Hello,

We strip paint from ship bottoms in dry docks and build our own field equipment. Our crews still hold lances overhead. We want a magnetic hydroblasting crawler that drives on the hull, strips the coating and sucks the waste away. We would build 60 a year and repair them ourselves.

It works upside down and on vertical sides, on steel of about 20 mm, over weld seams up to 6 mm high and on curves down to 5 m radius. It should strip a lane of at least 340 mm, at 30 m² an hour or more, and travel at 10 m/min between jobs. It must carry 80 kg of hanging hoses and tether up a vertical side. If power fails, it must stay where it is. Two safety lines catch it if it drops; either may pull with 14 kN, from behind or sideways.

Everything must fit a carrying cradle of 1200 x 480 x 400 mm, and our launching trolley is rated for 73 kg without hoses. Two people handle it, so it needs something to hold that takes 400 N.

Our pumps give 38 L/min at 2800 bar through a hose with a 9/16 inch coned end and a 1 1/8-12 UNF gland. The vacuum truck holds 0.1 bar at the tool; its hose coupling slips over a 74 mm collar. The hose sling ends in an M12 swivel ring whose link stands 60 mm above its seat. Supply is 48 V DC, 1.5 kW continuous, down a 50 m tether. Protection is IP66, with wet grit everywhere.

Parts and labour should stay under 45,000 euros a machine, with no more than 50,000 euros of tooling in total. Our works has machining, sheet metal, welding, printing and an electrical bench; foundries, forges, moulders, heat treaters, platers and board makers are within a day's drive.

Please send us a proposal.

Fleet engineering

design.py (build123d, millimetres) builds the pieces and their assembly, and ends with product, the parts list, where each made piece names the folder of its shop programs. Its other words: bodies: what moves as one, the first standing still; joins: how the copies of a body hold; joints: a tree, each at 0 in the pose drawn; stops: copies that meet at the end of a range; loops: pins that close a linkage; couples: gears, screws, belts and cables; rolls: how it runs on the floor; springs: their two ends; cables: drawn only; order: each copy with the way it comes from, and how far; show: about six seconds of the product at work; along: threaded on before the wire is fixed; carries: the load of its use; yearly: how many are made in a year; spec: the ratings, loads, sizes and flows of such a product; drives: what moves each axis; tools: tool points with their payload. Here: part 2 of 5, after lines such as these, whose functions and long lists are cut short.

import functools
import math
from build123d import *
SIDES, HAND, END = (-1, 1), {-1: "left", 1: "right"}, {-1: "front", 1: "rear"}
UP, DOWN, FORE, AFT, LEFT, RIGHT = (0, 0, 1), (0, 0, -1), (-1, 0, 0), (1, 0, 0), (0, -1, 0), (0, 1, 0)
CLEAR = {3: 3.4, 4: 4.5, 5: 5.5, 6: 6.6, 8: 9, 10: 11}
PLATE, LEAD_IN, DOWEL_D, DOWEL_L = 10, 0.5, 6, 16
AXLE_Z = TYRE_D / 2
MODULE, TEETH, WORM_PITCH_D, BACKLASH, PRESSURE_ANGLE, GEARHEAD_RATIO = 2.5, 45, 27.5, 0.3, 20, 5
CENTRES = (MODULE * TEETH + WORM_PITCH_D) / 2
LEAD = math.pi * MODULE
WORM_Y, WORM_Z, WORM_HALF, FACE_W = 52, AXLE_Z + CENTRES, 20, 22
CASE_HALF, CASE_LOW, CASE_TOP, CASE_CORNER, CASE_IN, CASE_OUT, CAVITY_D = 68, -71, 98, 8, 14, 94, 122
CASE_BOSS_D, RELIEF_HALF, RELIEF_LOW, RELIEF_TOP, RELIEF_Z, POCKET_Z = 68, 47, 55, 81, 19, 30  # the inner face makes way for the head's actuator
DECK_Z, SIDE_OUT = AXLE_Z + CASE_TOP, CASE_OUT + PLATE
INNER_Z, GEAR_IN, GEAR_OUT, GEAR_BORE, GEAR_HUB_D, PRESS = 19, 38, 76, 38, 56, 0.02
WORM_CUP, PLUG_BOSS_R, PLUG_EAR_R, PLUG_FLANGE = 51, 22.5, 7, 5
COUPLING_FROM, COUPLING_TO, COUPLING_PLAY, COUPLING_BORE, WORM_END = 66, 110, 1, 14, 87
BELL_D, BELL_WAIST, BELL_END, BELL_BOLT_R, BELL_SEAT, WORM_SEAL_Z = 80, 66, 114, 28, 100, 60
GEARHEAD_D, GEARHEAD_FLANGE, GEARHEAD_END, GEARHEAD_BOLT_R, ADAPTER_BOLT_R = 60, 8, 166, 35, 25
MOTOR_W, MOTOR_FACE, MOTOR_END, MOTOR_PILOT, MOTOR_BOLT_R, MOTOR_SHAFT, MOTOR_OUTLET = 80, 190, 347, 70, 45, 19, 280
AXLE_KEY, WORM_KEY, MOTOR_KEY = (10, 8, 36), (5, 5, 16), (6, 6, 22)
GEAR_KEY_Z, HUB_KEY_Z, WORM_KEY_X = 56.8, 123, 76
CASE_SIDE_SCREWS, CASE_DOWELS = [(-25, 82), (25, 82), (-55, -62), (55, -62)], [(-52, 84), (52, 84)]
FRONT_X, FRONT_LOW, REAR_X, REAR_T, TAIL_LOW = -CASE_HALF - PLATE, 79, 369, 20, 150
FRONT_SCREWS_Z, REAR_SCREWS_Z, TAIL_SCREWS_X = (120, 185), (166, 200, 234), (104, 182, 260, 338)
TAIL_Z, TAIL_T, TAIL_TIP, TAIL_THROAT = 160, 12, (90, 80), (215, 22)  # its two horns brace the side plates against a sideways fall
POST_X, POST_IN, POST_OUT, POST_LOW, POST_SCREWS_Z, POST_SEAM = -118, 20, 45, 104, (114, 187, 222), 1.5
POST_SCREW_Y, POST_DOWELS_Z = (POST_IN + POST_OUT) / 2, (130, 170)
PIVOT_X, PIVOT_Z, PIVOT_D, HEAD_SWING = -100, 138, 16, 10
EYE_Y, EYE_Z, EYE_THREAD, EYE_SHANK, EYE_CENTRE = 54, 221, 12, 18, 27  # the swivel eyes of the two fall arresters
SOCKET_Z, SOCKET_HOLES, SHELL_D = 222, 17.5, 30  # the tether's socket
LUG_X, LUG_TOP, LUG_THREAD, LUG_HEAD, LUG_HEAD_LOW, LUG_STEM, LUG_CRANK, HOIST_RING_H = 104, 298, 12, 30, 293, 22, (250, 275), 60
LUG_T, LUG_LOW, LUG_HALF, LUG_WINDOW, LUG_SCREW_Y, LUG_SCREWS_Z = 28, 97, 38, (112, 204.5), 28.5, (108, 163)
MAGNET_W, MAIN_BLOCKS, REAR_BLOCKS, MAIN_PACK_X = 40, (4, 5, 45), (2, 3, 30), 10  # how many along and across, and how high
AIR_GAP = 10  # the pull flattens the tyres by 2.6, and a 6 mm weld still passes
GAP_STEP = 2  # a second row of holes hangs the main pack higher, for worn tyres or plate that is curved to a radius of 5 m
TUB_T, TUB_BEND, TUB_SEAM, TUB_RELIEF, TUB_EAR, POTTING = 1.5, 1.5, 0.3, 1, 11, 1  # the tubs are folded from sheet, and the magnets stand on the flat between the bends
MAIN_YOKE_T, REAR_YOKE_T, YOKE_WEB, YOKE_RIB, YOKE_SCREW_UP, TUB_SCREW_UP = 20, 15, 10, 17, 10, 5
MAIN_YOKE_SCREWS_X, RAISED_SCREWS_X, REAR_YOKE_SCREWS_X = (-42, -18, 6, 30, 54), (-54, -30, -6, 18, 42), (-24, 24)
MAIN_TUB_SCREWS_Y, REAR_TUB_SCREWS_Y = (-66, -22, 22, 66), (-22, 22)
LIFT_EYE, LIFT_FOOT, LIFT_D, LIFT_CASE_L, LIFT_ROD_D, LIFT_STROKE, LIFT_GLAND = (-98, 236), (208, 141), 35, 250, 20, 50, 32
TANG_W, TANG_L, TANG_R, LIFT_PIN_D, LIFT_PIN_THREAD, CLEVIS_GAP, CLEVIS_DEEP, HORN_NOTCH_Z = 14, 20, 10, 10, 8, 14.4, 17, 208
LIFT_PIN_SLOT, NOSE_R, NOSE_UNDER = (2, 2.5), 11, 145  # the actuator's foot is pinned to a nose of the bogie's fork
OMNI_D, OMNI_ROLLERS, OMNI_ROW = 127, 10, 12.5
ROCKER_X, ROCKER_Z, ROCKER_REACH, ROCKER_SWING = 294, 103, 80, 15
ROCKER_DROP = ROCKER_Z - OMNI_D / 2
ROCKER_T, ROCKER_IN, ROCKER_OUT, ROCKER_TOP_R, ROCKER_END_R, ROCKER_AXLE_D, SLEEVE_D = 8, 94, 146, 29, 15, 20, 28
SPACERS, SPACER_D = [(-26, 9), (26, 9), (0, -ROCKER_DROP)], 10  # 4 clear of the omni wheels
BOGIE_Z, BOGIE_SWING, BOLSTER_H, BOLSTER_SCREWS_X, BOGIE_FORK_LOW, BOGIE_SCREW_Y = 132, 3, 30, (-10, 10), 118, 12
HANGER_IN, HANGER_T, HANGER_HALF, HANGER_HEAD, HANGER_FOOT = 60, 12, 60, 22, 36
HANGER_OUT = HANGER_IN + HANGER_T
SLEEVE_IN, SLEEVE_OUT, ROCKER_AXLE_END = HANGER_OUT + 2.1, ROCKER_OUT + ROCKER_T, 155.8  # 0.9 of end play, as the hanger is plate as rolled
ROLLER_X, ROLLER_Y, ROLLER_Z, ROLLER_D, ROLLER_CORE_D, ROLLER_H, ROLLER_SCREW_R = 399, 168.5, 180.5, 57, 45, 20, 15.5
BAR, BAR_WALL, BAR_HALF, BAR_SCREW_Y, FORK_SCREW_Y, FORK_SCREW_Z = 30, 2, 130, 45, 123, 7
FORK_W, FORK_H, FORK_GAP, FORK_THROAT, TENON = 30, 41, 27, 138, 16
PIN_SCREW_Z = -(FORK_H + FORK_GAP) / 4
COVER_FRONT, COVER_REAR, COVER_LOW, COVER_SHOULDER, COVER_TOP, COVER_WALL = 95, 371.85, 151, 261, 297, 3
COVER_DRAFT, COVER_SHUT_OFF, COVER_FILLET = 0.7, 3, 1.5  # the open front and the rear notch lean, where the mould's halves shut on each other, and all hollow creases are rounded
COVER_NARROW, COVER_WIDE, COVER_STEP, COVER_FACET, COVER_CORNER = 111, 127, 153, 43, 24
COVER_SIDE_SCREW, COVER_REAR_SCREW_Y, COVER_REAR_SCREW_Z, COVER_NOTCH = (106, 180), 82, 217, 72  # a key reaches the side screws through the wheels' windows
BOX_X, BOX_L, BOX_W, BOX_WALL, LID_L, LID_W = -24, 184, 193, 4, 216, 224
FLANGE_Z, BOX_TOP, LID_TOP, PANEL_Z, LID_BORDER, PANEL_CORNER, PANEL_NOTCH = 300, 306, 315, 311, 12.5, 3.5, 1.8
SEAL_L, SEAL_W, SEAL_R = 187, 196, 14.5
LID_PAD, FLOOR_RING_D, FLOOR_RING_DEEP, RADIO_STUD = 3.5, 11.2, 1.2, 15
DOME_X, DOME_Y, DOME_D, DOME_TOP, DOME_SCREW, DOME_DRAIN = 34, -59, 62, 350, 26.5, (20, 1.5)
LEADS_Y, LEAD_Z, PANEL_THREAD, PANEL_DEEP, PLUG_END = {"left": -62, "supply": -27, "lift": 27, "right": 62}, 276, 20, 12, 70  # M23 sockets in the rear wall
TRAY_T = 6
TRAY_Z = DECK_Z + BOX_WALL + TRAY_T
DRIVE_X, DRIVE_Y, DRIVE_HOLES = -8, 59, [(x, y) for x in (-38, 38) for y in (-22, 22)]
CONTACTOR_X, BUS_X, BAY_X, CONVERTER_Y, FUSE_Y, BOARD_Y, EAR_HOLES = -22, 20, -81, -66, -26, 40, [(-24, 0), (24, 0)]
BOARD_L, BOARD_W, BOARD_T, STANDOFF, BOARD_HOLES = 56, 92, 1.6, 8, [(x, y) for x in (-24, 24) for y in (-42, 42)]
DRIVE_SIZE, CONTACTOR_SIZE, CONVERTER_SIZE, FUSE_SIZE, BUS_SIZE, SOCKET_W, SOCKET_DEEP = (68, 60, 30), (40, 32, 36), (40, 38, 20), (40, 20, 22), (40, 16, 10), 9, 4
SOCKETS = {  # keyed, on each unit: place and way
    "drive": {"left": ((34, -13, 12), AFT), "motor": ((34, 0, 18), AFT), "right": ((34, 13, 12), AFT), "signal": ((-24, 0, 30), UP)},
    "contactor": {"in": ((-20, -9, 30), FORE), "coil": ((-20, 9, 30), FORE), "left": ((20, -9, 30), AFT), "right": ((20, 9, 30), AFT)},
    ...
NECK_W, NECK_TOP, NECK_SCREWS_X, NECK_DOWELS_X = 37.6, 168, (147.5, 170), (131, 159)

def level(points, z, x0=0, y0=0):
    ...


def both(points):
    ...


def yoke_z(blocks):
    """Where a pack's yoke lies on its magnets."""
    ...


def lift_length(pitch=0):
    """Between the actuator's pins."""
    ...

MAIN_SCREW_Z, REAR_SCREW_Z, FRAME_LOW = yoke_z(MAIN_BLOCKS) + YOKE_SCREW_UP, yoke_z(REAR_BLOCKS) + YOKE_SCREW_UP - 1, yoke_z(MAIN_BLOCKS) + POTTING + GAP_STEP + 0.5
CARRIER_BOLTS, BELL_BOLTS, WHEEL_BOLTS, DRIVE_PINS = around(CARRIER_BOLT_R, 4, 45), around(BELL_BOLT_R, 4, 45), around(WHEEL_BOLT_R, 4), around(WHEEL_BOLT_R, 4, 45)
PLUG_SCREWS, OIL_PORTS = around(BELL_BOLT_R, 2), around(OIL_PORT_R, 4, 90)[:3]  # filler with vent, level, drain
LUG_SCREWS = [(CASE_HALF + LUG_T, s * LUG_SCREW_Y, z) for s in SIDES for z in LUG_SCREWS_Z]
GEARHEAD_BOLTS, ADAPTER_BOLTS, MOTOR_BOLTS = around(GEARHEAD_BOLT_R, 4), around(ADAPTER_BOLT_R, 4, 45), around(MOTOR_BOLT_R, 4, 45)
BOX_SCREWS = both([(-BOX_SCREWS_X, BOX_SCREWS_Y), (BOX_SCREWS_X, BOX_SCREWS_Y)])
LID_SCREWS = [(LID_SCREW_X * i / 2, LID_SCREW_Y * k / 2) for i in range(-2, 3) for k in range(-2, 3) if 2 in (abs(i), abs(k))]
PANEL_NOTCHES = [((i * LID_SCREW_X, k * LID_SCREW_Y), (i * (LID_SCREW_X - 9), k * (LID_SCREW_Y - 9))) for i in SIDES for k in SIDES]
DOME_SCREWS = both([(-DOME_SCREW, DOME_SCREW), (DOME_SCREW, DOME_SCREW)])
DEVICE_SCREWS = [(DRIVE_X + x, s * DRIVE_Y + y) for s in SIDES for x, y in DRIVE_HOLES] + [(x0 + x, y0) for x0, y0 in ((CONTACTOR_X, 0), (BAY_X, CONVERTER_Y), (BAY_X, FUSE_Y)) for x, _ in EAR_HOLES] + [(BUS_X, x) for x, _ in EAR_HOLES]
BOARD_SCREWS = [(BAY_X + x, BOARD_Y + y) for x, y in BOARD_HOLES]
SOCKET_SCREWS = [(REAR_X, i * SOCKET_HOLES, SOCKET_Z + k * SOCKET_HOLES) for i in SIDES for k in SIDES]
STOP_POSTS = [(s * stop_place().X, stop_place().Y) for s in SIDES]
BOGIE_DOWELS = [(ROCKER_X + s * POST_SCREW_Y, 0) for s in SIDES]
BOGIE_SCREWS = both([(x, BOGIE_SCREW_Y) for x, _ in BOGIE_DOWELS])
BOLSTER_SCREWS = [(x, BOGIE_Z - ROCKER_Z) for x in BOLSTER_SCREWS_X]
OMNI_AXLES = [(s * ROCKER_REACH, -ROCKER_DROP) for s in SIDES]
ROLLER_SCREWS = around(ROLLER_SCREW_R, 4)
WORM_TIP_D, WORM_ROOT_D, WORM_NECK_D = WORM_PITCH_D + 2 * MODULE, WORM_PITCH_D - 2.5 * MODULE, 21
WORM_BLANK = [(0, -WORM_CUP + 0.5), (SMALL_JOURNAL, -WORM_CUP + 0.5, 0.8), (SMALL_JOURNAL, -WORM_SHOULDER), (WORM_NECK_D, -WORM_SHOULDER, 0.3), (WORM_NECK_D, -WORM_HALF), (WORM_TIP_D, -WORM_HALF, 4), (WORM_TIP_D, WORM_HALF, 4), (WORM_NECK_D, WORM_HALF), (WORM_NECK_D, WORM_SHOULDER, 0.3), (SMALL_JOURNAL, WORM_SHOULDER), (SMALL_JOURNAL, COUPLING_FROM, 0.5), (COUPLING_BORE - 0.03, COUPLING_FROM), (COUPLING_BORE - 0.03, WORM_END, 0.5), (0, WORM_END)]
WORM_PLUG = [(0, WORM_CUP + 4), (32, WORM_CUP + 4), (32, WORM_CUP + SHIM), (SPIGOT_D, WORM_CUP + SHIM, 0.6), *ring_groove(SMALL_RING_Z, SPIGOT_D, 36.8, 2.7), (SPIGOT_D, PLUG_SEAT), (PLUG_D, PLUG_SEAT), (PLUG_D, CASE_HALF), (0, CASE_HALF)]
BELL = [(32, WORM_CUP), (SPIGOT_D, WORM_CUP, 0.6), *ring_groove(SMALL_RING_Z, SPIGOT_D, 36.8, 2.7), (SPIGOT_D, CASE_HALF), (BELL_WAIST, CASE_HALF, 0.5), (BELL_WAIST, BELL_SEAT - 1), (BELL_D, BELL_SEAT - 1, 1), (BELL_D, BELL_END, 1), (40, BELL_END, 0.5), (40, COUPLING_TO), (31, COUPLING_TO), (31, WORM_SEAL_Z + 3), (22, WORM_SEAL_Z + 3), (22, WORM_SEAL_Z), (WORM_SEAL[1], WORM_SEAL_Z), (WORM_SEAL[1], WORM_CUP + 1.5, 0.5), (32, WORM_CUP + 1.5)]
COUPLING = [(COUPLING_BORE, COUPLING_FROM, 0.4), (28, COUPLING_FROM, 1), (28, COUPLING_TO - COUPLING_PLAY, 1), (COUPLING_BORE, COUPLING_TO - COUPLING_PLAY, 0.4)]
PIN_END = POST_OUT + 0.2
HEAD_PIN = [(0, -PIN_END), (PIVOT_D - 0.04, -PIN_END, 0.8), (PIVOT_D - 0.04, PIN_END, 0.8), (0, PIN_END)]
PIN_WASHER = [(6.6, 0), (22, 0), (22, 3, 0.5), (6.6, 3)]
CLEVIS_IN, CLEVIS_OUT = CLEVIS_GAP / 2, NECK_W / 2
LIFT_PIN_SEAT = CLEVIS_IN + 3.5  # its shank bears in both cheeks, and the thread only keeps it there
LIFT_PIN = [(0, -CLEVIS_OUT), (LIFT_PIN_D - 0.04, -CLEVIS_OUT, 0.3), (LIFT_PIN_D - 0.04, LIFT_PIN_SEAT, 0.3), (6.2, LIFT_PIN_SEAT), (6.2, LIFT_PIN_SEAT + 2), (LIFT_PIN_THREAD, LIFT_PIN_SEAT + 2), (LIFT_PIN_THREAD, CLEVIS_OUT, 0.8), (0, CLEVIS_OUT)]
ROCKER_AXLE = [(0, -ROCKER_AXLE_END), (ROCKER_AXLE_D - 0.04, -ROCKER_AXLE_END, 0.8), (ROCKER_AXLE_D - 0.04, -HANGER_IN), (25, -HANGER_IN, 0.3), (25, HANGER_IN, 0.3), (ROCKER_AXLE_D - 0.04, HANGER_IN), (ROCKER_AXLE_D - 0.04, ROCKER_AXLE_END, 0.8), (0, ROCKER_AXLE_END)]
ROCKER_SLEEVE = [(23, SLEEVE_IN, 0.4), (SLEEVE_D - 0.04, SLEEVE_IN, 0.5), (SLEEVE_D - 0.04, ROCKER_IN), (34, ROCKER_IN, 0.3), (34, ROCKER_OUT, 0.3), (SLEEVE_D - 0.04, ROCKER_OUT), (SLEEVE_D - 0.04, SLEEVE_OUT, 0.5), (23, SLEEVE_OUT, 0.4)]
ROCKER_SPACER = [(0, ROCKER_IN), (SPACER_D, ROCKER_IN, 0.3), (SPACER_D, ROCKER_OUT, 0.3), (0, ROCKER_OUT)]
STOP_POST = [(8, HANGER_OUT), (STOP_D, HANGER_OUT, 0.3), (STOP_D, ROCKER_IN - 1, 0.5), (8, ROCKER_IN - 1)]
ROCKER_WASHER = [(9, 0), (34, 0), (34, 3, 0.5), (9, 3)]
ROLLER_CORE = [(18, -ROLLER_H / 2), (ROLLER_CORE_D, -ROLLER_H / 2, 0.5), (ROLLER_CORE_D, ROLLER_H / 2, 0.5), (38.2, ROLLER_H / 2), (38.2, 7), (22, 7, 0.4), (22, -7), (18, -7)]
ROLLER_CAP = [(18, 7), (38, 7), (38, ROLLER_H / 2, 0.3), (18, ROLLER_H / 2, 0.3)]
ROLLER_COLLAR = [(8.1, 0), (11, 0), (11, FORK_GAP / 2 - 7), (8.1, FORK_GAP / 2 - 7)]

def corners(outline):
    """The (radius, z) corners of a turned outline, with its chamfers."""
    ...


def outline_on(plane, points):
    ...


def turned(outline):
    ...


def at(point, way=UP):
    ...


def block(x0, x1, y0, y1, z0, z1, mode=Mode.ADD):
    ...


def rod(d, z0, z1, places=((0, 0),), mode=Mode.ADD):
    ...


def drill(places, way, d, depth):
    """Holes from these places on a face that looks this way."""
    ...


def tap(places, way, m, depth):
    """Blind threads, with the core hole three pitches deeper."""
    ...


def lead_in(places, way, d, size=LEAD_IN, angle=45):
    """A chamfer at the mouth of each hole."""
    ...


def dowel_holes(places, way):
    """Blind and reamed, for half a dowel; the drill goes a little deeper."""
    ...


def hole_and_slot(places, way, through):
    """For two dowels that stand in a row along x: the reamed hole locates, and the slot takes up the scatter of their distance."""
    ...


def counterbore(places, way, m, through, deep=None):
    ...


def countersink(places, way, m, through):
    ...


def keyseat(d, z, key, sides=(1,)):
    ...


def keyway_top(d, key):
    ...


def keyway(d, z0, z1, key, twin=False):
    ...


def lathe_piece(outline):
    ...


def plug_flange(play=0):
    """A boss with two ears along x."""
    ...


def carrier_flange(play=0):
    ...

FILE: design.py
def worm_wheel_section(aside):
    """The throated wheel's outline, so far from its middle plane: what a hob of the worm's shape leaves as the two roll together."""
    pitch_r, hob_r, slope = MODULE * TEETH / 2, WORM_TIP_D / 2 + MODULE / 4, math.tan(math.radians(PRESSURE_ANGLE))
    throat = lambda r: CENTRES - math.sqrt(max(r * r - aside * aside, 0))
    root, tip = throat(hob_r), min(throat(WORM_PITCH_D / 2 - MODULE), pitch_r + 1.5 * MODULE)

    def flank(r, s):
        """The angle from a gap's middle to its side, at this radius."""
        reach, cuts = math.acos(root / r), []
        for turn in (reach * k / 40 for k in range(-40, 41)):
            under = CENTRES - r * math.cos(turn)
            thread = s * ((LEAD + BACKLASH) / 4 - (math.hypot(under, aside) - WORM_PITCH_D / 2) * slope) + LEAD * math.atan2(aside, under) / math.tau
            cuts.append(s * (turn - (r * math.sin(turn) - thread) / pitch_r))
        return s * max(cuts)

    sides = [[(r, math.degrees(flank(r, s))) for r in (root + (tip - root) * share for share in (0.02, 0.12, 0.3, 0.52, 0.76, 1))] for s in SIDES]
    points = lambda k, side: [Vector(r, 0, WORM_Y + aside).rotate(Axis.Z, 360 * (k + 0.5) / TEETH + angle) for r, angle in sides[side]]
    edges = []
    for k in range(TEETH):
        up, down = points(k - 1, 1), points(k, 0)
        edges += [Edge.make_spline(up, parameters=list(range(6))), Edge.make_line(up[-1], down[-1]), Edge.make_spline(down[::-1], parameters=list(range(6))), Edge.make_line(down[0], points(k, 1)[0])]
    return Wire(edges)


def make_worm_wheel():
    """A throated bronze rim, cast onto a steel hub."""
    rim_d, web = 96, 12
    with BuildPart() as wheel:
        add(Solid.make_loft([worm_wheel_section(FACE_W * k / 6) for k in range(-3, 4)]))
        for s in SIDES:
            rod(rim_d, WORM_Y + s * web / 2, WORM_Y + s * FACE_W, mode=Mode.SUBTRACT)
        rod(GEAR_HUB_D, GEAR_IN, GEAR_OUT - 3)
        rod(GEAR_BORE + 9, GEAR_IN, GEAR_OUT)
        rod(GEAR_BORE, GEAR_IN, GEAR_OUT, mode=Mode.SUBTRACT)
        lead_in([(0, 0, GEAR_IN)], DOWN, GEAR_BORE)
        keyway(GEAR_BORE, GEAR_IN, GEAR_OUT, AXLE_KEY, twin=True)
    return wheel.part


def make_worm():
    """One right-handed start; a gap lies on +x at z = 0."""
    slope = math.tan(math.radians(PRESSURE_ANGLE))
    gap = lambda r: LEAD / 4 + (r - WORM_PITCH_D / 2) * slope
    low, high = WORM_ROOT_D / 2, WORM_TIP_D / 2 + 0.5
    section = outline_on(Plane.XZ, [(low, -gap(low)), (high, -gap(high)), (high, gap(high)), (low, gap(low))])
    turn = Solid.sweep(section, Wire([Edge.make_helix(LEAD, LEAD, WORM_PITCH_D / 2)]), is_frenet=True)
    with BuildPart() as worm:
        turned(WORM_BLANK)
        for k in range(-3, 3):
            add(Pos(0, 0, k * LEAD) * turn, mode=Mode.SUBTRACT)
        keyseat(COUPLING_BORE, WORM_KEY_X, WORM_KEY)
        with Locations(at((0, 0, WORM_BLANK[0][1]), DOWN), at((0, 0, WORM_END))):  # centres
            Cone(0, 1.5, 1.5, align=(Align.CENTER, Align.CENTER, Align.MAX), mode=Mode.SUBTRACT)
    return worm.part


def make_worm_plug():
    """Lies flush in the housing's end."""
    with BuildPart() as piece:
        turned(WORM_PLUG)
        extrude(plug_flange(), CASE_HALF, dir=UP, mode=Mode.INTERSECT)
        countersink(level(PLUG_SCREWS, CASE_HALF), UP, 5, PLUG_FLANGE)
    return piece.part


def make_motor_bell():
    with BuildPart() as bell:
        turned(BELL)
        counterbore(level(BELL_BOLTS, BELL_END), UP, 5, BELL_END - CASE_HALF, BELL_END - BELL_SEAT)
        tap(level(GEARHEAD_BOLTS, BELL_END), UP, 5, 10)
    return bell.part


def make_coupling():
    with BuildPart() as coupling:
        turned(COUPLING)
        keyway(COUPLING_BORE, COUPLING_FROM, COUPLING_TO, WORM_KEY)
    return coupling.part


def make_motor_adapter():
    """For a servo with an 80 mm flange: pilot 70, bolt circle 90."""
    with BuildPart() as adapter:
        with BuildSketch(Plane.XY.offset(GEARHEAD_END)):
            RectangleRounded(MOTOR_W, MOTOR_W, 5)
        extrude(amount=MOTOR_FACE - GEARHEAD_END)
        rod(34, GEARHEAD_END, MOTOR_FACE, mode=Mode.SUBTRACT)
        drill([(0, 0, MOTOR_FACE)], UP, MOTOR_PILOT, 4)
        counterbore(level(ADAPTER_BOLTS, MOTOR_FACE), UP, 5, MOTOR_FACE - GEARHEAD_END, 12)
        tap(level(MOTOR_BOLTS, MOTOR_FACE), UP, 6, 12)
    return adapter.part


def make_gearhead_case():
    with BuildPart() as case:
        turned([(17.4, COUPLING_TO + 0.5), (39.96, COUPLING_TO + 0.5), (39.96, BELL_END), (BELL_D, BELL_END), (BELL_D, BELL_END + GEARHEAD_FLANGE), (GEARHEAD_D, BELL_END + GEARHEAD_FLANGE), (GEARHEAD_D, GEARHEAD_END), (33.95, GEARHEAD_END), (33.95, GEARHEAD_END + 3), (29.4, GEARHEAD_END + 3), (29.4, GEARHEAD_END - 15.8), (36.4, GEARHEAD_END - 15.8), (36.4, GEARHEAD_END - 26), (17.4, GEARHEAD_END - 26)])
        drill(level(GEARHEAD_BOLTS, BELL_END), DOWN, CLEAR[5], GEARHEAD_FLANGE)
        drill(level(ADAPTER_BOLTS, GEARHEAD_END), UP, 5, 11)
    return case.part


def make_gearhead_output():
    nose, inner = WORM_END + 1, GEARHEAD_END - 26
    with BuildPart() as shaft:
        turned([(0, nose), (COUPLING_BORE - 0.02, nose, 0.5), (COUPLING_BORE - 0.02, COUPLING_TO), (17, COUPLING_TO), (17, inner), (0, inner)])
        block(0, keyway_top(COUPLING_BORE, WORM_KEY) - 0.3, -2.49, 2.49, nose + 3, nose + 3 + WORM_KEY[2])
    return shaft.part


def make_gearhead_input():
    inner, floor, mouth = GEARHEAD_END - 25.8, MOTOR_FACE - 36, MOTOR_FACE - 6
    with BuildPart() as hub:
        turned([(0, inner), (36, inner), (36, GEARHEAD_END - 16), (29, GEARHEAD_END - 16), (29, mouth), (MOTOR_SHAFT, mouth, 0.5), (MOTOR_SHAFT, floor), (0, floor)])
        keyway(MOTOR_SHAFT, floor, mouth, MOTOR_KEY)
    return hub.part


def make_motor():
    """Flange, stator, brake and encoder cap, with the cable's outlet on +y."""
    brake, cap = MOTOR_FACE + 85, MOTOR_FACE + 125
    with BuildPart() as motor:
        with BuildSketch(Plane.XY.offset(MOTOR_FACE)):
            RectangleRounded(MOTOR_W, MOTOR_W, 5)
        extrude(amount=PLATE)
        for z0, z1, width in ((MOTOR_FACE + PLATE, brake, MOTOR_W), (brake, cap, MOTOR_W - 2), (cap, MOTOR_END, MOTOR_W - 6)):
            with BuildSketch(Plane.XY.offset(z0)):
                Rectangle(width, width)
                Rectangle(70, 70, rotation=45, mode=Mode.INTERSECT)
                Circle(width / 2 - 3)
            extrude(amount=z1 - z0)
        rod(MOTOR_PILOT - 0.04, MOTOR_FACE - 3, MOTOR_FACE)
        block(-11, 11, 30, LEAD_Z - WORM_Z + 10, MOTOR_OUTLET, MOTOR_OUTLET + 28)
        rod(MOTOR_SHAFT + 0.4, MOTOR_FACE - 3, cap + 1, mode=Mode.SUBTRACT)
        drill(level(MOTOR_BOLTS, MOTOR_FACE), DOWN, CLEAR[6], PLATE)
    return motor.part


def make_motor_rotor():
    nose, end = MOTOR_FACE - 35, MOTOR_FACE + 125
    with BuildPart() as rotor:
        turned([(0, nose), (MOTOR_SHAFT - 0.01, nose, 0.5), (MOTOR_SHAFT - 0.01, end), (0, end)])
        block(0, keyway_top(MOTOR_SHAFT, MOTOR_KEY) - 0.3, -2.99, 2.99, nose + 4, nose + 4 + MOTOR_KEY[2])
    return rotor.part


# ================================================================ chassis
def make_side_plate():
    """In the axle's frame; the same left and right, drawn for the left."""
    low, skirt, tail, top = FRAME_LOW - AXLE_Z, FRONT_LOW - AXLE_Z, TAIL_LOW - AXLE_Z, 80
    with BuildPart() as plate:
        with BuildSketch(Plane.XY.offset(CASE_OUT)) as sketch:
            Polygon((FRONT_X, CASE_TOP), (FRONT_X, skirt), (-60, low), (60, low), (-FRONT_X, -66), (-FRONT_X, -16), (94, tail), (REAR_X, tail),
                    (REAR_X, CASE_TOP), (REAR_X - 26, CASE_TOP), (REAR_X - 56, top), (120, top), (90, CASE_TOP), align=None)
            fillet(sketch.vertices(), 4)
            add(carrier_flange(0.5), mode=Mode.SUBTRACT)
            with Locations((192, 44), (292, 44)):
                SlotOverall(84, 34, mode=Mode.SUBTRACT)
        extrude(amount=PLATE)
        through = lambda points, d: drill([(x, z - AXLE_Z, SIDE_OUT) for x, z in points], UP, d, PLATE)
        through(PLATE_SCREWS, CLEAR[5])
        through(TAIL_SCREWS + [(x, MAIN_SCREW_Z) for x in MAIN_YOKE_SCREWS_X] + [(x, MAIN_SCREW_Z + GAP_STEP) for x in RAISED_SCREWS_X], CLEAR[6])
        through([(REAR_X - REAR_T / 2, z) for z in REAR_SCREWS_Z], CLEAR[8])
        through([COVER_SIDE_SCREW], 5)
        drill(level(CASE_SIDE_SCREWS, SIDE_OUT), UP, CLEAR[8], PLATE)
        hole_and_slot(level(CASE_DOWELS, SIDE_OUT), UP, PLATE)
    return plate.part


def make_front_plate():
    with BuildPart() as plate:
        block(FRONT_X, -CASE_HALF, -CASE_OUT, CASE_OUT, FRONT_LOW, DECK_Z)
        with BuildSketch(Plane.YZ.offset(FRONT_X)):  # for the actuator's rod and the neck's horn
            with Locations((0, DECK_Z)):
                RectangleRounded(2 * POST_IN, 2 * (DECK_Z - HORN_NOTCH_Z), 3)
        extrude(amount=PLATE, mode=Mode.SUBTRACT)
        for s in SIDES:
            drill([(FRONT_X, s * POST_SCREW_Y, z) for z in POST_DOWELS_Z], FORE, DOWEL_D, PLATE)
            countersink([(FRONT_X, s * WORM_Y + u, WORM_Z + v) for u, v in BELL_BOLTS], FORE, 5, PLATE)
            drill([(FRONT_X, s * POST_SCREW_Y, z) for z in POST_SCREWS_Z], FORE, 6, PLATE)
            tap([(FRONT_X + PLATE / 2, s * CASE_OUT, z) for z in FRONT_SCREWS_Z], (0, s, 0), 5, 12)
    return plate.part


def make_rear_plate():
    """Takes a fall's 14 kN from either eye to three M8 a side."""
    with BuildPart() as plate:
        block(REAR_X - REAR_T, REAR_X, -CASE_OUT, CASE_OUT, TAIL_LOW, DECK_Z)
        drill([(REAR_X, 0, SOCKET_Z)], AFT, SHELL_D + 1, REAR_T)
        tap(SOCKET_SCREWS, AFT, 4, 10)
        for s in SIDES:
            drill([(REAR_X, s * EYE_Y, EYE_Z)], AFT, EYE_THREAD, REAR_T)
            drill([(REAR_X, s * BAR_SCREW_Y, ROLLER_Z)], AFT, 8, REAR_T)
            tap([(REAR_X, s * COVER_REAR_SCREW_Y, COVER_REAR_SCREW_Z)], AFT, 5, 12)
            tap([(REAR_X - REAR_T / 2, s * CASE_OUT, z) for z in REAR_SCREWS_Z], (0, s, 0), 8, 17)
    return plate.part


def make_hose_lug():
    """Its legs straddle the actuator and tie the two gear housings; its stem rises between the motor bells and is cranked back, clear of the box's lid."""
    back, head_front, head_rear, room = CASE_HALF + LUG_T, LUG_X - LUG_HEAD / 2, LUG_X + LUG_HEAD / 2, BELL_WAIST / 2 + 0.7
    crank_low, crank_top = LUG_CRANK
    with BuildPart() as lug:
        with BuildSketch(Plane.YZ.offset(CASE_HALF)) as front:
            half = [(LUG_HALF, LUG_LOW), (LUG_HALF, WORM_Z - 1), (WORM_Y - room, WORM_Z), (LUG_STEM / 2, crank_low), (LUG_STEM / 2, LUG_HEAD_LOW - 6), (LUG_HEAD / 2, LUG_HEAD_LOW), (LUG_HEAD / 2, LUG_TOP)]
            Polygon(*half, *[(-y, z) for y, z in half[::-1]], align=None)
            fillet([v for v in front.vertices() if abs(v.X) == LUG_STEM / 2], 9)
            with Locations(*[(s * WORM_Y, WORM_Z) for s in SIDES]):
                Circle(room, mode=Mode.SUBTRACT)
            with Locations((0, sum(LUG_WINDOW) / 2)):
                SlotOverall(LUG_WINDOW[1] - LUG_WINDOW[0], 2 * RELIEF_Z, rotation=90, mode=Mode.SUBTRACT)
        extrude(amount=head_rear - CASE_HALF)
        for x0, x1, z0, z1 in ((back, head_rear, LUG_LOW, crank_low), (CASE_HALF, CASE_HALF + 2, DECK_Z - 2, crank_top), (CASE_HALF, head_front, crank_top, LUG_TOP)):
            block(x0, x1, -LUG_HALF, LUG_HALF, z0, z1, Mode.SUBTRACT)
        tap([(LUG_X, 0, LUG_TOP)], UP, LUG_THREAD, 22)
        drill(LUG_SCREWS, AFT, CLEAR[8], LUG_T)
    return lug.part


def make_tail_plate():
    half = [TAIL_THROAT, TAIL_TIP, (TAIL_TIP[0], CASE_OUT), (REAR_X - REAR_T, CASE_OUT)]
    with BuildPart() as plate:
        with BuildSketch(Plane.XY.offset(TAIL_Z)) as sketch:
            Polygon(*[(x, -y) for x, y in half], *half[::-1], align=None)
            fillet([v for v in sketch.vertices() if abs(v.Y) < CASE_OUT], 8)
            with Locations(*both([(ROCKER_X - 12, 40)])):
                SlotOverall(76, 32, mode=Mode.SUBTRACT)
        extrude(amount=TAIL_T, dir=UP)
        drill(level(BOGIE_SCREWS, TAIL_Z), DOWN, CLEAR[6], TAIL_T)
        hole_and_slot(level(BOGIE_DOWELS, TAIL_Z), DOWN, TAIL_T)
        for s in SIDES:
            tap([(x, s * CASE_OUT, z) for x, z in TAIL_SCREWS], (0, s, 0), 6, 12)
    return plate.part


def clevis(x, z):
    """The holes for a lift pin: bored from the left into both cheeks, and tapped in the right one."""
    drill([(x, -CLEVIS_OUT, z)], LEFT, LIFT_PIN_D, CLEVIS_OUT + LIFT_PIN_SEAT)
    lead_in([(x, -CLEVIS_OUT, z)], LEFT, LIFT_PIN_D)
    drill([(x, CLEVIS_OUT, z)], RIGHT, LIFT_PIN_THREAD, CLEVIS_OUT)


def make_bogie_fork():
    """Two cheeks for the bogie's pin, and a nose for the actuator's foot."""
    (x, z), front, rear, bridge = LIFT_FOOT, ROCKER_X - POST_OUT, ROCKER_X + POST_OUT, TAIL_Z - PLATE
    with BuildPart() as fork:
        with BuildSketch(Plane.XZ):
            Polygon((x - NOSE_R, z), (x + NOSE_R, z), (x + NOSE_R, NOSE_UNDER), (front, NOSE_UNDER), (front, BOGIE_FORK_LOW), (ROCKER_X - POST_IN, BOGIE_FORK_LOW), (ROCKER_X - POST_IN, bridge), (ROCKER_X + POST_IN, bridge),
                    (ROCKER_X + POST_IN, BOGIE_FORK_LOW), (rear, BOGIE_FORK_LOW), (rear, TAIL_Z), (x, TAIL_Z), (x - NOSE_R, z + 6), align=None)
            with Locations(LIFT_FOOT):
                Circle(NOSE_R)
        extrude(amount=CLEVIS_OUT, both=True)
        block(x - NOSE_R, x + NOSE_R + 2, -CLEVIS_IN, CLEVIS_IN, z - NOSE_R, TAIL_Z, Mode.SUBTRACT)
        clevis(x, z)
        drill([(rear, 0, BOGIE_Z)], AFT, PIVOT_D, 2 * POST_OUT)
        lead_in([(rear, 0, BOGIE_Z)], AFT, PIVOT_D)
        tap(level(BOGIE_SCREWS, TAIL_Z), UP, 6, 15)
        dowel_holes(level(BOGIE_DOWELS, TAIL_Z), UP)
    return fork.part


def make_bolster():
    """Ties the two hangers, and rolls on the bogie's pin; its origin lies on that pin."""
    with BuildPart() as bolster:
        Box(NECK_W, 2 * HANGER_IN, BOLSTER_H)
        drill([(NECK_W / 2, 0, 0)], AFT, PIVOT_D + 2, NECK_W)
        for s in SIDES:
            lead_in([(s * NECK_W / 2, 0, 0)], (s, 0, 0), PIVOT_D + 2)
            tap([(x, s * HANGER_IN, 0) for x in BOLSTER_SCREWS_X], (0, s, 0), 8, 15)
    return bolster.part

def make_hanger():
    """In the rocker's frame. Its head meets the tail plate at the end of the bogie's roll."""
    roll = math.radians(BOGIE_SWING)
    low, top = yoke_z(REAR_BLOCKS) + POTTING + 0.5 - ROCKER_Z, BOGIE_Z - ROCKER_Z + (TAIL_Z - BOGIE_Z - HANGER_OUT * math.sin(roll)) / math.cos(roll)
    half = [(HANGER_FOOT, low), (HANGER_HALF, 12), (HANGER_HALF, 32), (HANGER_HEAD, top)]
    with BuildPart() as hanger:
        with BuildSketch(Plane.XY.offset(HANGER_IN)) as sketch:
            Polygon(*half, *[(-x, y) for x, y in half[::-1]], align=None)
            fillet(sketch.vertices(), 3)
        extrude(amount=HANGER_T)
        drill([(0, 0, HANGER_OUT)], UP, ROCKER_AXLE_D, HANGER_T)
        lead_in([(0, 0, HANGER_IN)], DOWN, ROCKER_AXLE_D)
        drill(level(STOP_POSTS + BOLSTER_SCREWS, HANGER_OUT), UP, CLEAR[8], HANGER_T)
        drill([(x, REAR_SCREW_Z - ROCKER_Z, HANGER_OUT) for x in REAR_YOKE_SCREWS_X], UP, CLEAR[6], HANGER_T)
    return hanger.part


def make_stop_post():
    return lathe_piece(STOP_POST)


def make_post():
    """Symmetric about y = 0."""
    half = (POST_OUT - POST_IN) / 2
    with BuildPart() as post:
        block(POST_X, FRONT_X, -half, half, POST_LOW, DECK_Z - 0.5)
        chamfer(post.edges().filter_by(Axis.Z).group_by(Axis.X)[-1], POST_SEAM)
        drill([(PIVOT_X, half, PIVOT_Z)], RIGHT, PIVOT_D, 2 * half)
        for s in SIDES:
            lead_in([(PIVOT_X, s * half, PIVOT_Z)], (0, s, 0), PIVOT_D)
        drill([(LIFT_EYE[0], half, LIFT_EYE[1])], RIGHT, LIFT_PIN_D + 1, 2 * half)  # the lift pin goes in through this
        drill([(-98, half, 206)], RIGHT, 6.6, 2 * half)
        drill([(-98, half, 159)], RIGHT, 4, 2 * half)
        counterbore([(POST_X, 0, z) for z in POST_SCREWS_Z], FORE, 6, FRONT_X - POST_X, 9)
        dowel_holes([(FRONT_X, 0, z) for z in POST_DOWELS_Z], AFT)
    return post.part


def make_head_pin():
    with BuildPart() as pin:
        turned(HEAD_PIN)
        for s in SIDES:
            tap([(0, 0, s * PIN_END)], (0, 0, s), 6, 15)
    return pin.part


def make_pin_washer():
    return lathe_piece(PIN_WASHER)


def make_lift_pin():
    """Screws into the far cheek of its clevis."""
    wide, deep = LIFT_PIN_SLOT
    with BuildPart() as pin:
        turned(LIFT_PIN)
        block(-LIFT_PIN_D, LIFT_PIN_D, -wide / 2, wide / 2, -CLEVIS_OUT, deep - CLEVIS_OUT, Mode.SUBTRACT)
    return pin.part


def tang(z, way):
    """An eye of the actuator, with its root toward +z (1) or -z (-1)."""
    with BuildSketch(Plane.XZ, mode=Mode.PRIVATE) as eye:
        with Locations((0, z + way * TANG_L / 2)):
            Rectangle(2 * TANG_R, TANG_L)
        with Locations((0, z)):
            Circle(TANG_R)
            Circle(LIFT_PIN_D / 2 + 0.05, mode=Mode.SUBTRACT)
    extrude(eye.sketch, TANG_W / 2, both=True)


def make_actuator_case():
    """Along z from its foot's pin, with the lead's gland on +x."""
    roof, bore = LIFT_CASE_L - 20, LIFT_ROD_D + 0.06
    floor = roof - LIFT_STROKE - 10
    with BuildPart() as case:
        turned([(0, TANG_L), (LIFT_D, TANG_L, 1), (LIFT_D, LIFT_CASE_L, 2), (bore, LIFT_CASE_L), (bore, roof), (28, roof), (28, floor), (0, floor)])
        tang(0, 1)
        with Locations(at((0, 0, LIFT_GLAND), AFT)):
            Cylinder(5, LIFT_D / 2 + 1, align=(Align.CENTER, Align.CENTER, Align.MIN))
    return case.part


def make_actuator_rod():
    """At the middle of its stroke."""
    nut, eye = LIFT_CASE_L - 30 - LIFT_STROKE / 2, lift_length()
    with BuildPart() as ram:
        turned([(0, nut), (27.9, nut), (27.9, nut + 10), (LIFT_ROD_D, nut + 10), (LIFT_ROD_D, eye - TANG_L), (0, eye - TANG_L)])
        tang(eye, -1)
    return ram.part


def pack_half(blocks):
    return [count * MAGNET_W / 2 for count in blocks[:2]]


def tub_half(blocks):
    """Inside its walls."""
    return [half + TUB_BEND for half in pack_half(blocks)]


def tub_screws(blocks, screws_y):
    """Each screw's place on the outside, and the way that it looks."""
    return [((s * (tub_half(blocks)[0] + TUB_T), y, yoke_z(blocks) + TUB_SCREW_UP), (s, 0, 0)) for s in SIDES for y in screws_y]


def yoke(blocks, wide, thick, screws_x, screw_z, screws_y):
    long, low = tub_half(blocks)[0], yoke_z(blocks)
    with BuildPart() as plate:
        block(-long, long, -wide, wide, low, low + thick)
        for s in SIDES:
            tap([(s * long, y, low + TUB_SCREW_UP) for y in screws_y], (s, 0, 0), 4, 10)
            tap([(x, s * wide, screw_z) for x in screws_x], (0, s, 0), 6, 12)
    return plate.part


def tub_walls(blocks):
    """Front and rear wall, then the side walls: half the length of each, and its top."""
    (long, wide), low = tub_half(blocks), yoke_z(blocks)
    return (wide - TUB_SEAM, low + TUB_EAR), (long - TUB_SEAM, low + POTTING)


def folded_tub(blocks):
    """Traps the magnets, with its brim above them. Its front and rear walls rise beside the yoke, and its corners are relieved."""
    floor, (flat_x, flat_y) = AIR_GAP + TUB_T, pack_half(blocks)
    with BuildPart() as relief:
        block(0, PLATE, 0, PLATE, 0, floor + TUB_BEND + TUB_RELIEF)
        fillet(relief.edges(), TUB_RELIEF)
    with BuildPart() as piece:
        for plane, half, (reach, top) in zip((Plane.XZ, Plane.YZ), tub_half(blocks), tub_walls(blocks)):
            with BuildSketch(plane) as channel:
                for grow, mode in ((TUB_T, Mode.ADD), (0, Mode.SUBTRACT)):
                    with Locations((0, floor - grow)):
                        RectangleRounded(2 * (half + grow), 2 * top, TUB_BEND + grow, align=(Align.CENTER, Align.MIN), mode=mode)
                split(bisect_by=Plane.XZ.offset(-top))
            extrude(channel.sketch, reach, both=True)
        with Locations(*[Pos(i * (flat_x - TUB_RELIEF), k * (flat_y - TUB_RELIEF)) * Rot(Z=90 * turn) for turn, (i, k) in enumerate(((1, 1), (-1, 1), (-1, -1), (1, -1)))]):
            add(relief.part, mode=Mode.SUBTRACT)
    return piece.part


def tub(blocks, screws_y):
    with BuildPart() as piece:
        add(folded_tub(blocks))
        for place, way in tub_screws(blocks, screws_y):
            drill([place], way, CLEAR[4], TUB_T)
    return piece.part


def potting(blocks, yoke_wide):
    """Cast under vacuum with the tub's corners taped, it fills the tub to the brim and shuts the magnets off from the water."""
    (long, wide), (flat_x, flat_y), low = tub_half(blocks), pack_half(blocks), yoke_z(blocks)
    with BuildPart() as resin:
        block(-long - TUB_T, long + TUB_T, -wide - TUB_T, wide + TUB_T, AIR_GAP, low + POTTING)
        fillet(resin.edges() - resin.edges().group_by(Axis.Z)[-1], TUB_BEND + TUB_T)
        add(folded_tub(blocks), mode=Mode.SUBTRACT)
        block(-flat_x, flat_x, -flat_y, flat_y, AIR_GAP + TUB_T, low, Mode.SUBTRACT)
        block(-long, long, -yoke_wide, yoke_wide, low, low + POTTING, Mode.SUBTRACT)
    return resin.part


def make_main_yoke():
    """A web with a rib across its middle, and one along each side for the screws of both settings."""
    low, long = yoke_z(MAIN_BLOCKS), pack_half(MAIN_BLOCKS)[0] + PLATE
    with BuildPart() as plate:
        add(yoke(MAIN_BLOCKS, CASE_OUT, MAIN_YOKE_T, [x - MAIN_PACK_X for x in MAIN_YOKE_SCREWS_X + RAISED_SCREWS_X], MAIN_SCREW_Z, MAIN_TUB_SCREWS_Y))
        with BuildSketch(Plane.XY.offset(low + YOKE_WEB)):
            with Locations(*[(s * (long + YOKE_RIB) / 2, 0) for s in SIDES]):
                RectangleRounded(long, 2 * (CASE_OUT - YOKE_RIB), 10.5)
        extrude(amount=MAIN_YOKE_T - YOKE_WEB, mode=Mode.SUBTRACT)
    return plate.part


def make_rear_yoke():
    return yoke(REAR_BLOCKS, HANGER_IN, REAR_YOKE_T, REAR_YOKE_SCREWS_X, REAR_SCREW_Z, REAR_TUB_SCREWS_Y)


def make_main_tub():
    return tub(MAIN_BLOCKS, MAIN_TUB_SCREWS_Y)


def make_rear_tub():
    return tub(REAR_BLOCKS, REAR_TUB_SCREWS_Y)


def magnet(blocks):
    with BuildPart() as piece:
        block(-MAGNET_W / 2, MAGNET_W / 2, -MAGNET_W / 2, MAGNET_W / 2, AIR_GAP + TUB_T, yoke_z(blocks))
        chamfer(piece.edges(), 0.6)
    return piece.part


def make_eye_bolt():
    """The swivel eye's seat, journal and head."""
    with BuildPart() as bolt:
        turned([(0, -EYE_SHANK), (EYE_THREAD, -EYE_SHANK, 0.8), (EYE_THREAD, 0), (30, 0), (30, 4), (16, 4), (16, 14.1), (22, 14.1), (22, 20, 1), (0, 20)])
        hexagon(8, 14, 20, Mode.SUBTRACT)
    return bolt.part


def make_safety_eye():
    """Turns on its bolt, so that the line always pulls in the plane of its ring."""
    with BuildPart() as eye:
        with Locations(Location((0, 0, EYE_CENTRE), (90, 0, 0))):
            Torus(18.5, 5.5)
        rod(30, 4.05, 14.05)
        for d, z0, z1 in ((60, 0, 4.05), (16.1, 4, 15), (22.4, 14.05, 21)):
            rod(d, z0, z1, mode=Mode.SUBTRACT)
    return eye.part


def make_tether_socket():
    """M40 hybrid flange socket; its lead is potted into the back shell."""
    with BuildPart() as socket:
        with BuildSketch():
            RectangleRounded(45, 45, 4)
        extrude(amount=4)
        turned([(0, -REAR_T - 2), (SHELL_D, -REAR_T - 2, 2), (SHELL_D, 4), (36, 4), (36, 14), (40, 14), (40, 28), (33, 28), (33, 12), (0, 12)])
        drill([(i * SOCKET_HOLES, k * SOCKET_HOLES, 4) for i in SIDES for k in SIDES], UP, CLEAR[4], 4)
    return socket.part


# ================================================================ rockers and side rollers
def make_rocker_plate():
    reach = math.hypot(ROCKER_REACH, ROCKER_DROP)
    normal = math.acos((ROCKER_TOP_R - ROCKER_END_R) / reach) - math.atan2(ROCKER_DROP, ROCKER_REACH)
    nx, ny = math.cos(normal), math.sin(normal)
    top, end, foot = (ROCKER_TOP_R * nx, ROCKER_TOP_R * ny), (ROCKER_REACH + ROCKER_END_R * nx, ROCKER_END_R * ny - ROCKER_DROP), (ROCKER_REACH, -ROCKER_DROP - ROCKER_END_R)
    with BuildPart() as plate:
        with BuildSketch():
            with BuildLine():
                RadiusArc((0, ROCKER_TOP_R), top, ROCKER_TOP_R)
                Line(top, end)
                ThreePointArc(end, (ROCKER_REACH + ROCKER_END_R, -ROCKER_DROP), foot)
                Line(foot, (0, foot[1]))
                mirror(about=Plane.YZ)
            make_face()
        extrude(amount=ROCKER_T, dir=UP)
        drill([(0, 0, 0)], DOWN, SLEEVE_D, ROCKER_T)
        drill(level(OMNI_AXLES, 0), DOWN, 10.2, ROCKER_T)
        drill(level(SPACERS, 0), DOWN, CLEAR[4], ROCKER_T)
    return plate.part


def make_rocker_sleeve():
    return lathe_piece(ROCKER_SLEEVE)


def make_rocker_spacer():
    with BuildPart() as spacer:
        turned(ROCKER_SPACER)
        tap([(0, 0, ROCKER_IN)], DOWN, 4, 10)
        tap([(0, 0, ROCKER_OUT)], UP, 4, 10)
    return spacer.part


def make_rocker_axle():
    with BuildPart() as axle:
        turned(ROCKER_AXLE)
        for s in SIDES:
            tap([(0, 0, s * ROCKER_AXLE_END)], (0, 0, s), 8, 15)
    return axle.part


def make_rocker_washer():
    return lathe_piece(ROCKER_WASHER)


def make_omni_wheel():
    r, axis, half = OMNI_D / 2, 53, 13
    end = math.sqrt(r * r - half * half)
    with BuildPart() as roller:
        with BuildSketch():
            with BuildLine():
                ThreePointArc((end, -half + 1), (r, 0), (end, half - 1))
                Polyline((end, half - 1), (end - 2, half), (axis + 2, half), (axis + 2, half + 4), (axis, half + 4), (axis, -half - 4), (axis + 2, -half - 4), (axis + 2, -half), (end - 2, -half), (end, -half + 1))
            make_face()
        revolve(axis=Axis((axis, 0, 0), RIGHT))
    with BuildPart() as row:
        with BuildSketch():
            Circle(27)
            with PolarLocations(0, OMNI_ROLLERS, 180 / OMNI_ROLLERS):
                Polygon((20, -5), (43, -0.8), (58, -4), (58, 4), (43, 0.8), (20, 5), align=None)
        extrude(amount=10, both=True)
        rod(76, -6, 6)
        with PolarLocations(0, OMNI_ROLLERS):
            add(roller.part)
    with BuildPart() as wheel:
        rod(70, -OMNI_ROW, OMNI_ROW)
        rod(36, -24.5, 24.5)
        with Locations(Location((0, 0, OMNI_ROW), (0, 0, 90)), Location((0, 0, -OMNI_ROW), (0, 0, 90 + 180 / OMNI_ROLLERS))):
            add(row.part)
        turned_out = [(0, -25), (20.2, -25), (20.2, -18), (16.2, -18), (16.2, 18), (20.2, 18), (20.2, 25), (0, 25)]
        revolve(outline_on(Plane.XZ, corners(turned_out)), Axis.Z, mode=Mode.SUBTRACT)
    return wheel.part


def make_omni_sleeve():
    half = (ROCKER_OUT - ROCKER_IN) / 2
    return lathe_piece([(10.2, -half), (20, -half), (20, -18.1), (16, -18.1), (16, 18.1), (20, 18.1), (20, half), (10.2, half)])


def make_roller_bar():
    with BuildPart() as bar:
        with BuildSketch(Plane.XZ):
            RectangleRounded(BAR, BAR, 2.5)
            RectangleRounded(BAR - 2 * BAR_WALL, BAR - 2 * BAR_WALL, 0.5, mode=Mode.SUBTRACT)
        extrude(amount=BAR_HALF, both=True)
        drill([(-BAR / 2, s * BAR_SCREW_Y, 0) for s in SIDES], FORE, CLEAR[8], BAR_WALL)
        drill([(BAR / 2, s * BAR_SCREW_Y, 0) for s in SIDES], AFT, 15, BAR_WALL)
        for way in SIDES:
            drill([(way * BAR / 2, s * FORK_SCREW_Y, k * FORK_SCREW_Z) for s in SIDES for k in SIDES], (way, 0, 0), CLEAR[4], BAR_WALL)
    return bar.part


def make_bar_packer():
    """Holds the roller bar off the cover."""
    with BuildPart() as packer:
        with BuildSketch(Plane.YZ):
            RectangleRounded(2 * BAR_SCREW_Y + 30, BAR - 4, 3)
            with Locations((-BAR_SCREW_Y, 0), (BAR_SCREW_Y, 0)):
                Circle(CLEAR[8] / 2, mode=Mode.SUBTRACT)
        extrude(amount=ROLLER_X - BAR / 2 - REAR_X)
    return packer.part


def make_roller_fork():
    """Its origin is the roller's middle; the tenon points to -y."""
    shoulder, tenon = BAR_HALF - ROLLER_Y, BAR / 2 - BAR_WALL - 0.15
    with BuildPart() as fork:
        with BuildSketch():
            Circle(FORK_W / 2)
            with Locations((0, shoulder / 2)):
                Rectangle(FORK_W, -shoulder)
        extrude(amount=FORK_H / 2, both=True)
        block(-FORK_W, FORK_W, FORK_THROAT - ROLLER_Y, FORK_W, -FORK_GAP / 2, FORK_GAP / 2, Mode.SUBTRACT)
        with BuildSketch(Plane.XZ.offset(-shoulder)):
            RectangleRounded(2 * tenon, 2 * tenon, 2)
        extrude(amount=TENON)
        drill([(0, 0, FORK_H / 2)], UP, 8, FORK_H)
        drill([(-FORK_W / 2, 0, PIN_SCREW_Z)], FORE, 4, FORK_W / 2)
        drill([(tenon, FORK_SCREW_Y - ROLLER_Y, k * FORK_SCREW_Z) for k in SIDES], AFT, 4, 2 * tenon)
    return fork.part


def make_roller_core():
    with BuildPart() as core:
        turned(ROLLER_CORE)
        tap(level(ROLLER_SCREWS, 7), UP, 3, 7)
    return core.part


def make_roller_cap():
    with BuildPart() as cap:
        turned(ROLLER_CAP)
        drill(level(ROLLER_SCREWS, ROLLER_H / 2), UP, CLEAR[3], 3)
    return cap.part


def make_roller_tread():
    return tube(ROLLER_CORE_D, ROLLER_D, -ROLLER_H / 2, ROLLER_H / 2)


def make_roller_collar():
    return lathe_piece(ROLLER_COLLAR)


# ================================================================ cover and control box
def cover_plan(z, inset, facet, inside=False):
    """The cover's outline at one height: inset for the inside, drawn in by the facet at the top."""
    shift, step = (inset + facet) * math.tan(math.radians(22.5)), COVER_WIDE - COVER_NARROW
    narrow, wide, rear = COVER_NARROW - inset - facet, COVER_WIDE - inset - facet, COVER_REAR - inset - facet * 0.93
    half = [(COVER_FRONT - shut_off(COVER_TOP - z) - inside, narrow), (COVER_STEP + shift, narrow), (COVER_STEP + shift + step, wide), (rear, wide)]
    face = outline_on(Plane.XY.offset(z), [(x, -y) for x, y in half] + half[::-1])
    for (x, _), radius in zip(half[1:], (COVER_FILLET + inside * COVER_WALL, inside * COVER_WALL, 5 if facet else COVER_CORNER - inset)):
        if radius:
            face = face.fillet_2d(radius, [v for v in face.vertices() if abs(v.X - x) < 0.01])
    return face


def shut_off(depth):
    """How far an open edge leans over this depth."""
    return depth * math.tan(math.radians(COVER_SHUT_OFF))


def cover_flare(z):
    """How far the draft has carried the walls out at this height."""
    return (COVER_SHOULDER - z) * math.tan(math.radians(COVER_DRAFT))


def cover_loft(levels, inside=False):
    return Solid.make_loft([cover_plan(*row, inside).outer_wire() for row in levels], ruled=True)


def cover_skin():
    return cover_loft(((COVER_LOW, -cover_flare(COVER_LOW), 0), (COVER_SHOULDER, 0, 0), (COVER_TOP, 0, COVER_FACET)))


def cover_notch():
    """In the rear wall, as y and z."""
    top = DECK_Z - 1
    half = [(COVER_NOTCH + shut_off(top - COVER_LOW), COVER_LOW), (COVER_NOTCH, top)]
    return half + [(-y, z) for y, z in half[::-1]]


def cover_moulding():
    wall = COVER_WALL
    with BuildPart() as room:
        add(cover_loft(((COVER_LOW - 1, wall - cover_flare(COVER_LOW - 1), 0), (COVER_SHOULDER - 1.5, wall, 0), (COVER_TOP - wall, wall, COVER_FACET - 1.8)), inside=True))
        fillet([e for e in room.edges() if e.bounding_box().size.Z < 0.01 and e.center().Z > COVER_LOW and e.center().X > COVER_FRONT], COVER_FILLET)
    with BuildPart() as cover:
        add(cover_skin())
        add(room.part, mode=Mode.SUBTRACT)
        extrude(outline_on(Plane.YZ.offset(REAR_X - 1), cover_notch()), 2 * wall, dir=AFT, mode=Mode.SUBTRACT)
        with BuildSketch(Plane.XY.offset(COVER_TOP)):  # for the hose lug
            with Locations((LUG_X, 0)):
                RectangleRounded(LUG_HEAD + 4, LUG_HEAD + 4, 2)
        extrude(amount=-wall, mode=Mode.SUBTRACT)
    return cover.part


def cover_screws():
    """Each screw's place on the outside, and the way that it looks."""
    x, z = COVER_SIDE_SCREW
    return [((x, s * (COVER_NARROW + cover_flare(z)), z), (0, s, 0)) for s in SIDES] + [((COVER_REAR + cover_flare(COVER_REAR_SCREW_Z), s * COVER_REAR_SCREW_Y, COVER_REAR_SCREW_Z), AFT) for s in SIDES]


def make_cover():
    with BuildPart() as cover:
        add(cover_moulding())
        for place, way in cover_screws():
            drill([Vector(place) + Vector(way)], way, CLEAR[5], COVER_WALL + 2)
    return cover.part


def make_box():
    floor = DECK_Z + BOX_WALL
    with BuildPart() as box:
        with BuildSketch(Plane.XY.offset(DECK_Z)):
            RectangleRounded(BOX_L, BOX_W, 3)
        extrude(amount=FLANGE_Z - DECK_Z)
        with BuildSketch(Plane.XY.offset(FLANGE_Z)):
            RectangleRounded(LID_L, LID_W, 4)
        extrude(amount=BOX_TOP - FLANGE_Z)
        with BuildSketch(Plane.XY.offset(floor)):
            RectangleRounded(BOX_L - 2 * BOX_WALL, BOX_W - 2 * BOX_WALL, 10.5)
        extrude(amount=BOX_TOP - floor, mode=Mode.SUBTRACT)
        with BuildSketch(Plane.XY.offset(BOX_TOP)):  # groove for a 2 mm cord
            RectangleRounded(SEAL_L + 2.8, SEAL_W + 2.8, SEAL_R + 1.4)
            RectangleRounded(SEAL_L - 2.8, SEAL_W - 2.8, SEAL_R - 1.4, mode=Mode.SUBTRACT)
        extrude(amount=-1.5, mode=Mode.SUBTRACT)
        drill(level(LID_SCREWS, BOX_TOP), UP, 3, BOX_TOP - FLANGE_Z)
        drill(level(BOX_SCREWS, floor, -BOX_X), UP, CLEAR[6], BOX_WALL)
        drill(level(BOX_SCREWS, DECK_Z, -BOX_X), DOWN, FLOOR_RING_D, FLOOR_RING_DEEP)
        drill([(BOX_L / 2, y, LEAD_Z) for y in LEADS_Y.values()], AFT, PANEL_THREAD, BOX_WALL)
    return box.part


def make_box_lid():
    with BuildPart() as lid:
        with BuildSketch(Plane.XY.offset(BOX_TOP)):
            RectangleRounded(LID_L, LID_W, 4)
        extrude(amount=LID_TOP - BOX_TOP)
        fillet(lid.edges().group_by(Axis.Z)[-1], 3)
        with BuildSketch(Plane.XY.offset(PANEL_Z)):
            RectangleRounded(LID_L - 2 * LID_BORDER, LID_W - 2 * LID_BORDER, PANEL_CORNER)
            for ends in PANEL_NOTCHES:  # these drain the corner screws' counterbores
                SlotArc(Edge.make_line(*ends), PANEL_NOTCH)
        extrude(amount=LID_TOP - PANEL_Z, mode=Mode.SUBTRACT)
        counterbore(level(LID_SCREWS, LID_TOP), UP, 3, LID_TOP - BOX_TOP, 4)
        with BuildSketch(Plane.XY.offset(BOX_TOP)):  # a pad keeps the dome's threads blind
            with Locations((DOME_X - BOX_X, DOME_Y)):
                RectangleRounded(DOME_D + 6, DOME_D + 6, 6)
            RectangleRounded(BOX_L - 2 * BOX_WALL - 0.6, BOX_W - 2 * BOX_WALL - 0.6, 10.2, mode=Mode.INTERSECT)
        extrude(amount=-LID_PAD)
        tap(level(DOME_SCREWS, PANEL_Z, DOME_X - BOX_X, DOME_Y), UP, 3, 5)
        drill([(DOME_X - BOX_X, DOME_Y, PANEL_Z)], UP, 12.5, PANEL_Z - BOX_TOP + LID_PAD)
    return lid.part


def make_lid_seal():
    with BuildPart() as seal:
        with BuildSketch(Plane.XY.offset(BOX_TOP - 0.5), mode=Mode.PRIVATE) as path:
            RectangleRounded(SEAL_L, SEAL_W, SEAL_R)
        with BuildSketch(Plane((SEAL_L / 2, 0, BOX_TOP - 0.5), z_dir=RIGHT)):
            Circle(1)
        sweep(path=path.sketch.faces()[0].outer_wire())
    return seal.part


def make_dome():
    high, wall = DOME_TOP - PANEL_Z, 2.4
    with BuildPart() as room:
        rod(DOME_D - 2 * wall, 0, high - wall)
        fillet(room.edges().sort_by(Axis.Z)[-1], 17 - wall)
    with BuildPart() as dome:
        rod(DOME_D, 0, high)
        fillet(dome.edges().sort_by(Axis.Z)[-1], 17)
        with BuildSketch():
            RectangleRounded(DOME_D + 1, DOME_D + 1, 2)
        extrude(amount=4)
        add(room.part, mode=Mode.SUBTRACT)
        with Locations((0, 0, high)):
            with PolarLocations(DOME_D / 2, 6, 5):
                Box(36, 1.6, 54, mode=Mode.SUBTRACT)
        with PolarLocations(0, 2, 0, 180):  # drains under the flange
            Box(2 * DOME_D, DOME_DRAIN[0], 2 * DOME_DRAIN[1], mode=Mode.SUBTRACT)
        drill([(0, 0, high)], UP, 5, wall)
        countersink(level(DOME_SCREWS, 4), UP, 3, 4)
    return dome.part


def make_radio():
    return lathe_piece([(0, -RADIO_STUD), (12, -RADIO_STUD, 0.8), (12, 0), (18, 0), (18, 1.5), (23.6, 1.5), (23.6, 0), (46, 0), (46, 18, 4), (0, 18)])


def make_tray():
    with BuildPart() as tray:
        with BuildSketch(Plane.XY.offset(TRAY_Z)):
            with Locations((BOX_X, 0)):
                RectangleRounded(BOX_L - 2 * BOX_WALL - 2, BOX_W - 2 * BOX_WALL - 2, 10.5)
        extrude(amount=-TRAY_T)
        drill(level(BOX_SCREWS, TRAY_Z), UP, CLEAR[6], TRAY_T)
        drill(level(DEVICE_SCREWS + BOARD_SCREWS, TRAY_Z), UP, 3, TRAY_T)
    return tray.part


def device(length, width, height, holes, sockets):
    """A bought unit on a 3 mm foot that reaches past it at both ends, with keyed sockets."""
    with BuildPart() as unit:
        with BuildSketch():
            RectangleRounded(2 * holes[-1][0] + 8, width, 2)
        extrude(amount=3)
        with BuildSketch():
            RectangleRounded(length, width - 1, 2)
        extrude(amount=height)
        drill(level(holes, 3), UP, CLEAR[3], 3)
        with Locations(*[at(place, way) for place, way in sockets.values()]):
            Box(SOCKET_W, SOCKET_W, 2 * SOCKET_DEEP)
    return unit.part


def make_servo_drive():
    return device(*DRIVE_SIZE, DRIVE_HOLES, SOCKETS["drive"])


def make_contactor():
    return device(*CONTACTOR_SIZE, EAR_HOLES, SOCKETS["contactor"])


def make_converter():
    return device(*CONVERTER_SIZE, EAR_HOLES, SOCKETS["converter"])


def make_fuse_holder():
    return device(*FUSE_SIZE, EAR_HOLES, SOCKETS["fuse"])


def make_terminal_block():
    return device(*BUS_SIZE, EAR_HOLES, SOCKETS["bus"])


def make_controller_board():
    with BuildPart() as board:
        block(-BOARD_L / 2, BOARD_L / 2, -BOARD_W / 2, BOARD_W / 2, 0, BOARD_T)
        drill(level(BOARD_HOLES, 0), DOWN, 3.2, BOARD_T)
    return board.part


def make_standoff():
    with BuildPart() as standoff:
        with BuildSketch():
            RegularPolygon(2.75, 6, major_radius=False)
        extrude(amount=STANDOFF)
        rod(3, -5, 0)
        drill([(0, 0, STANDOFF)], UP, 3, 6)
    return standoff.part
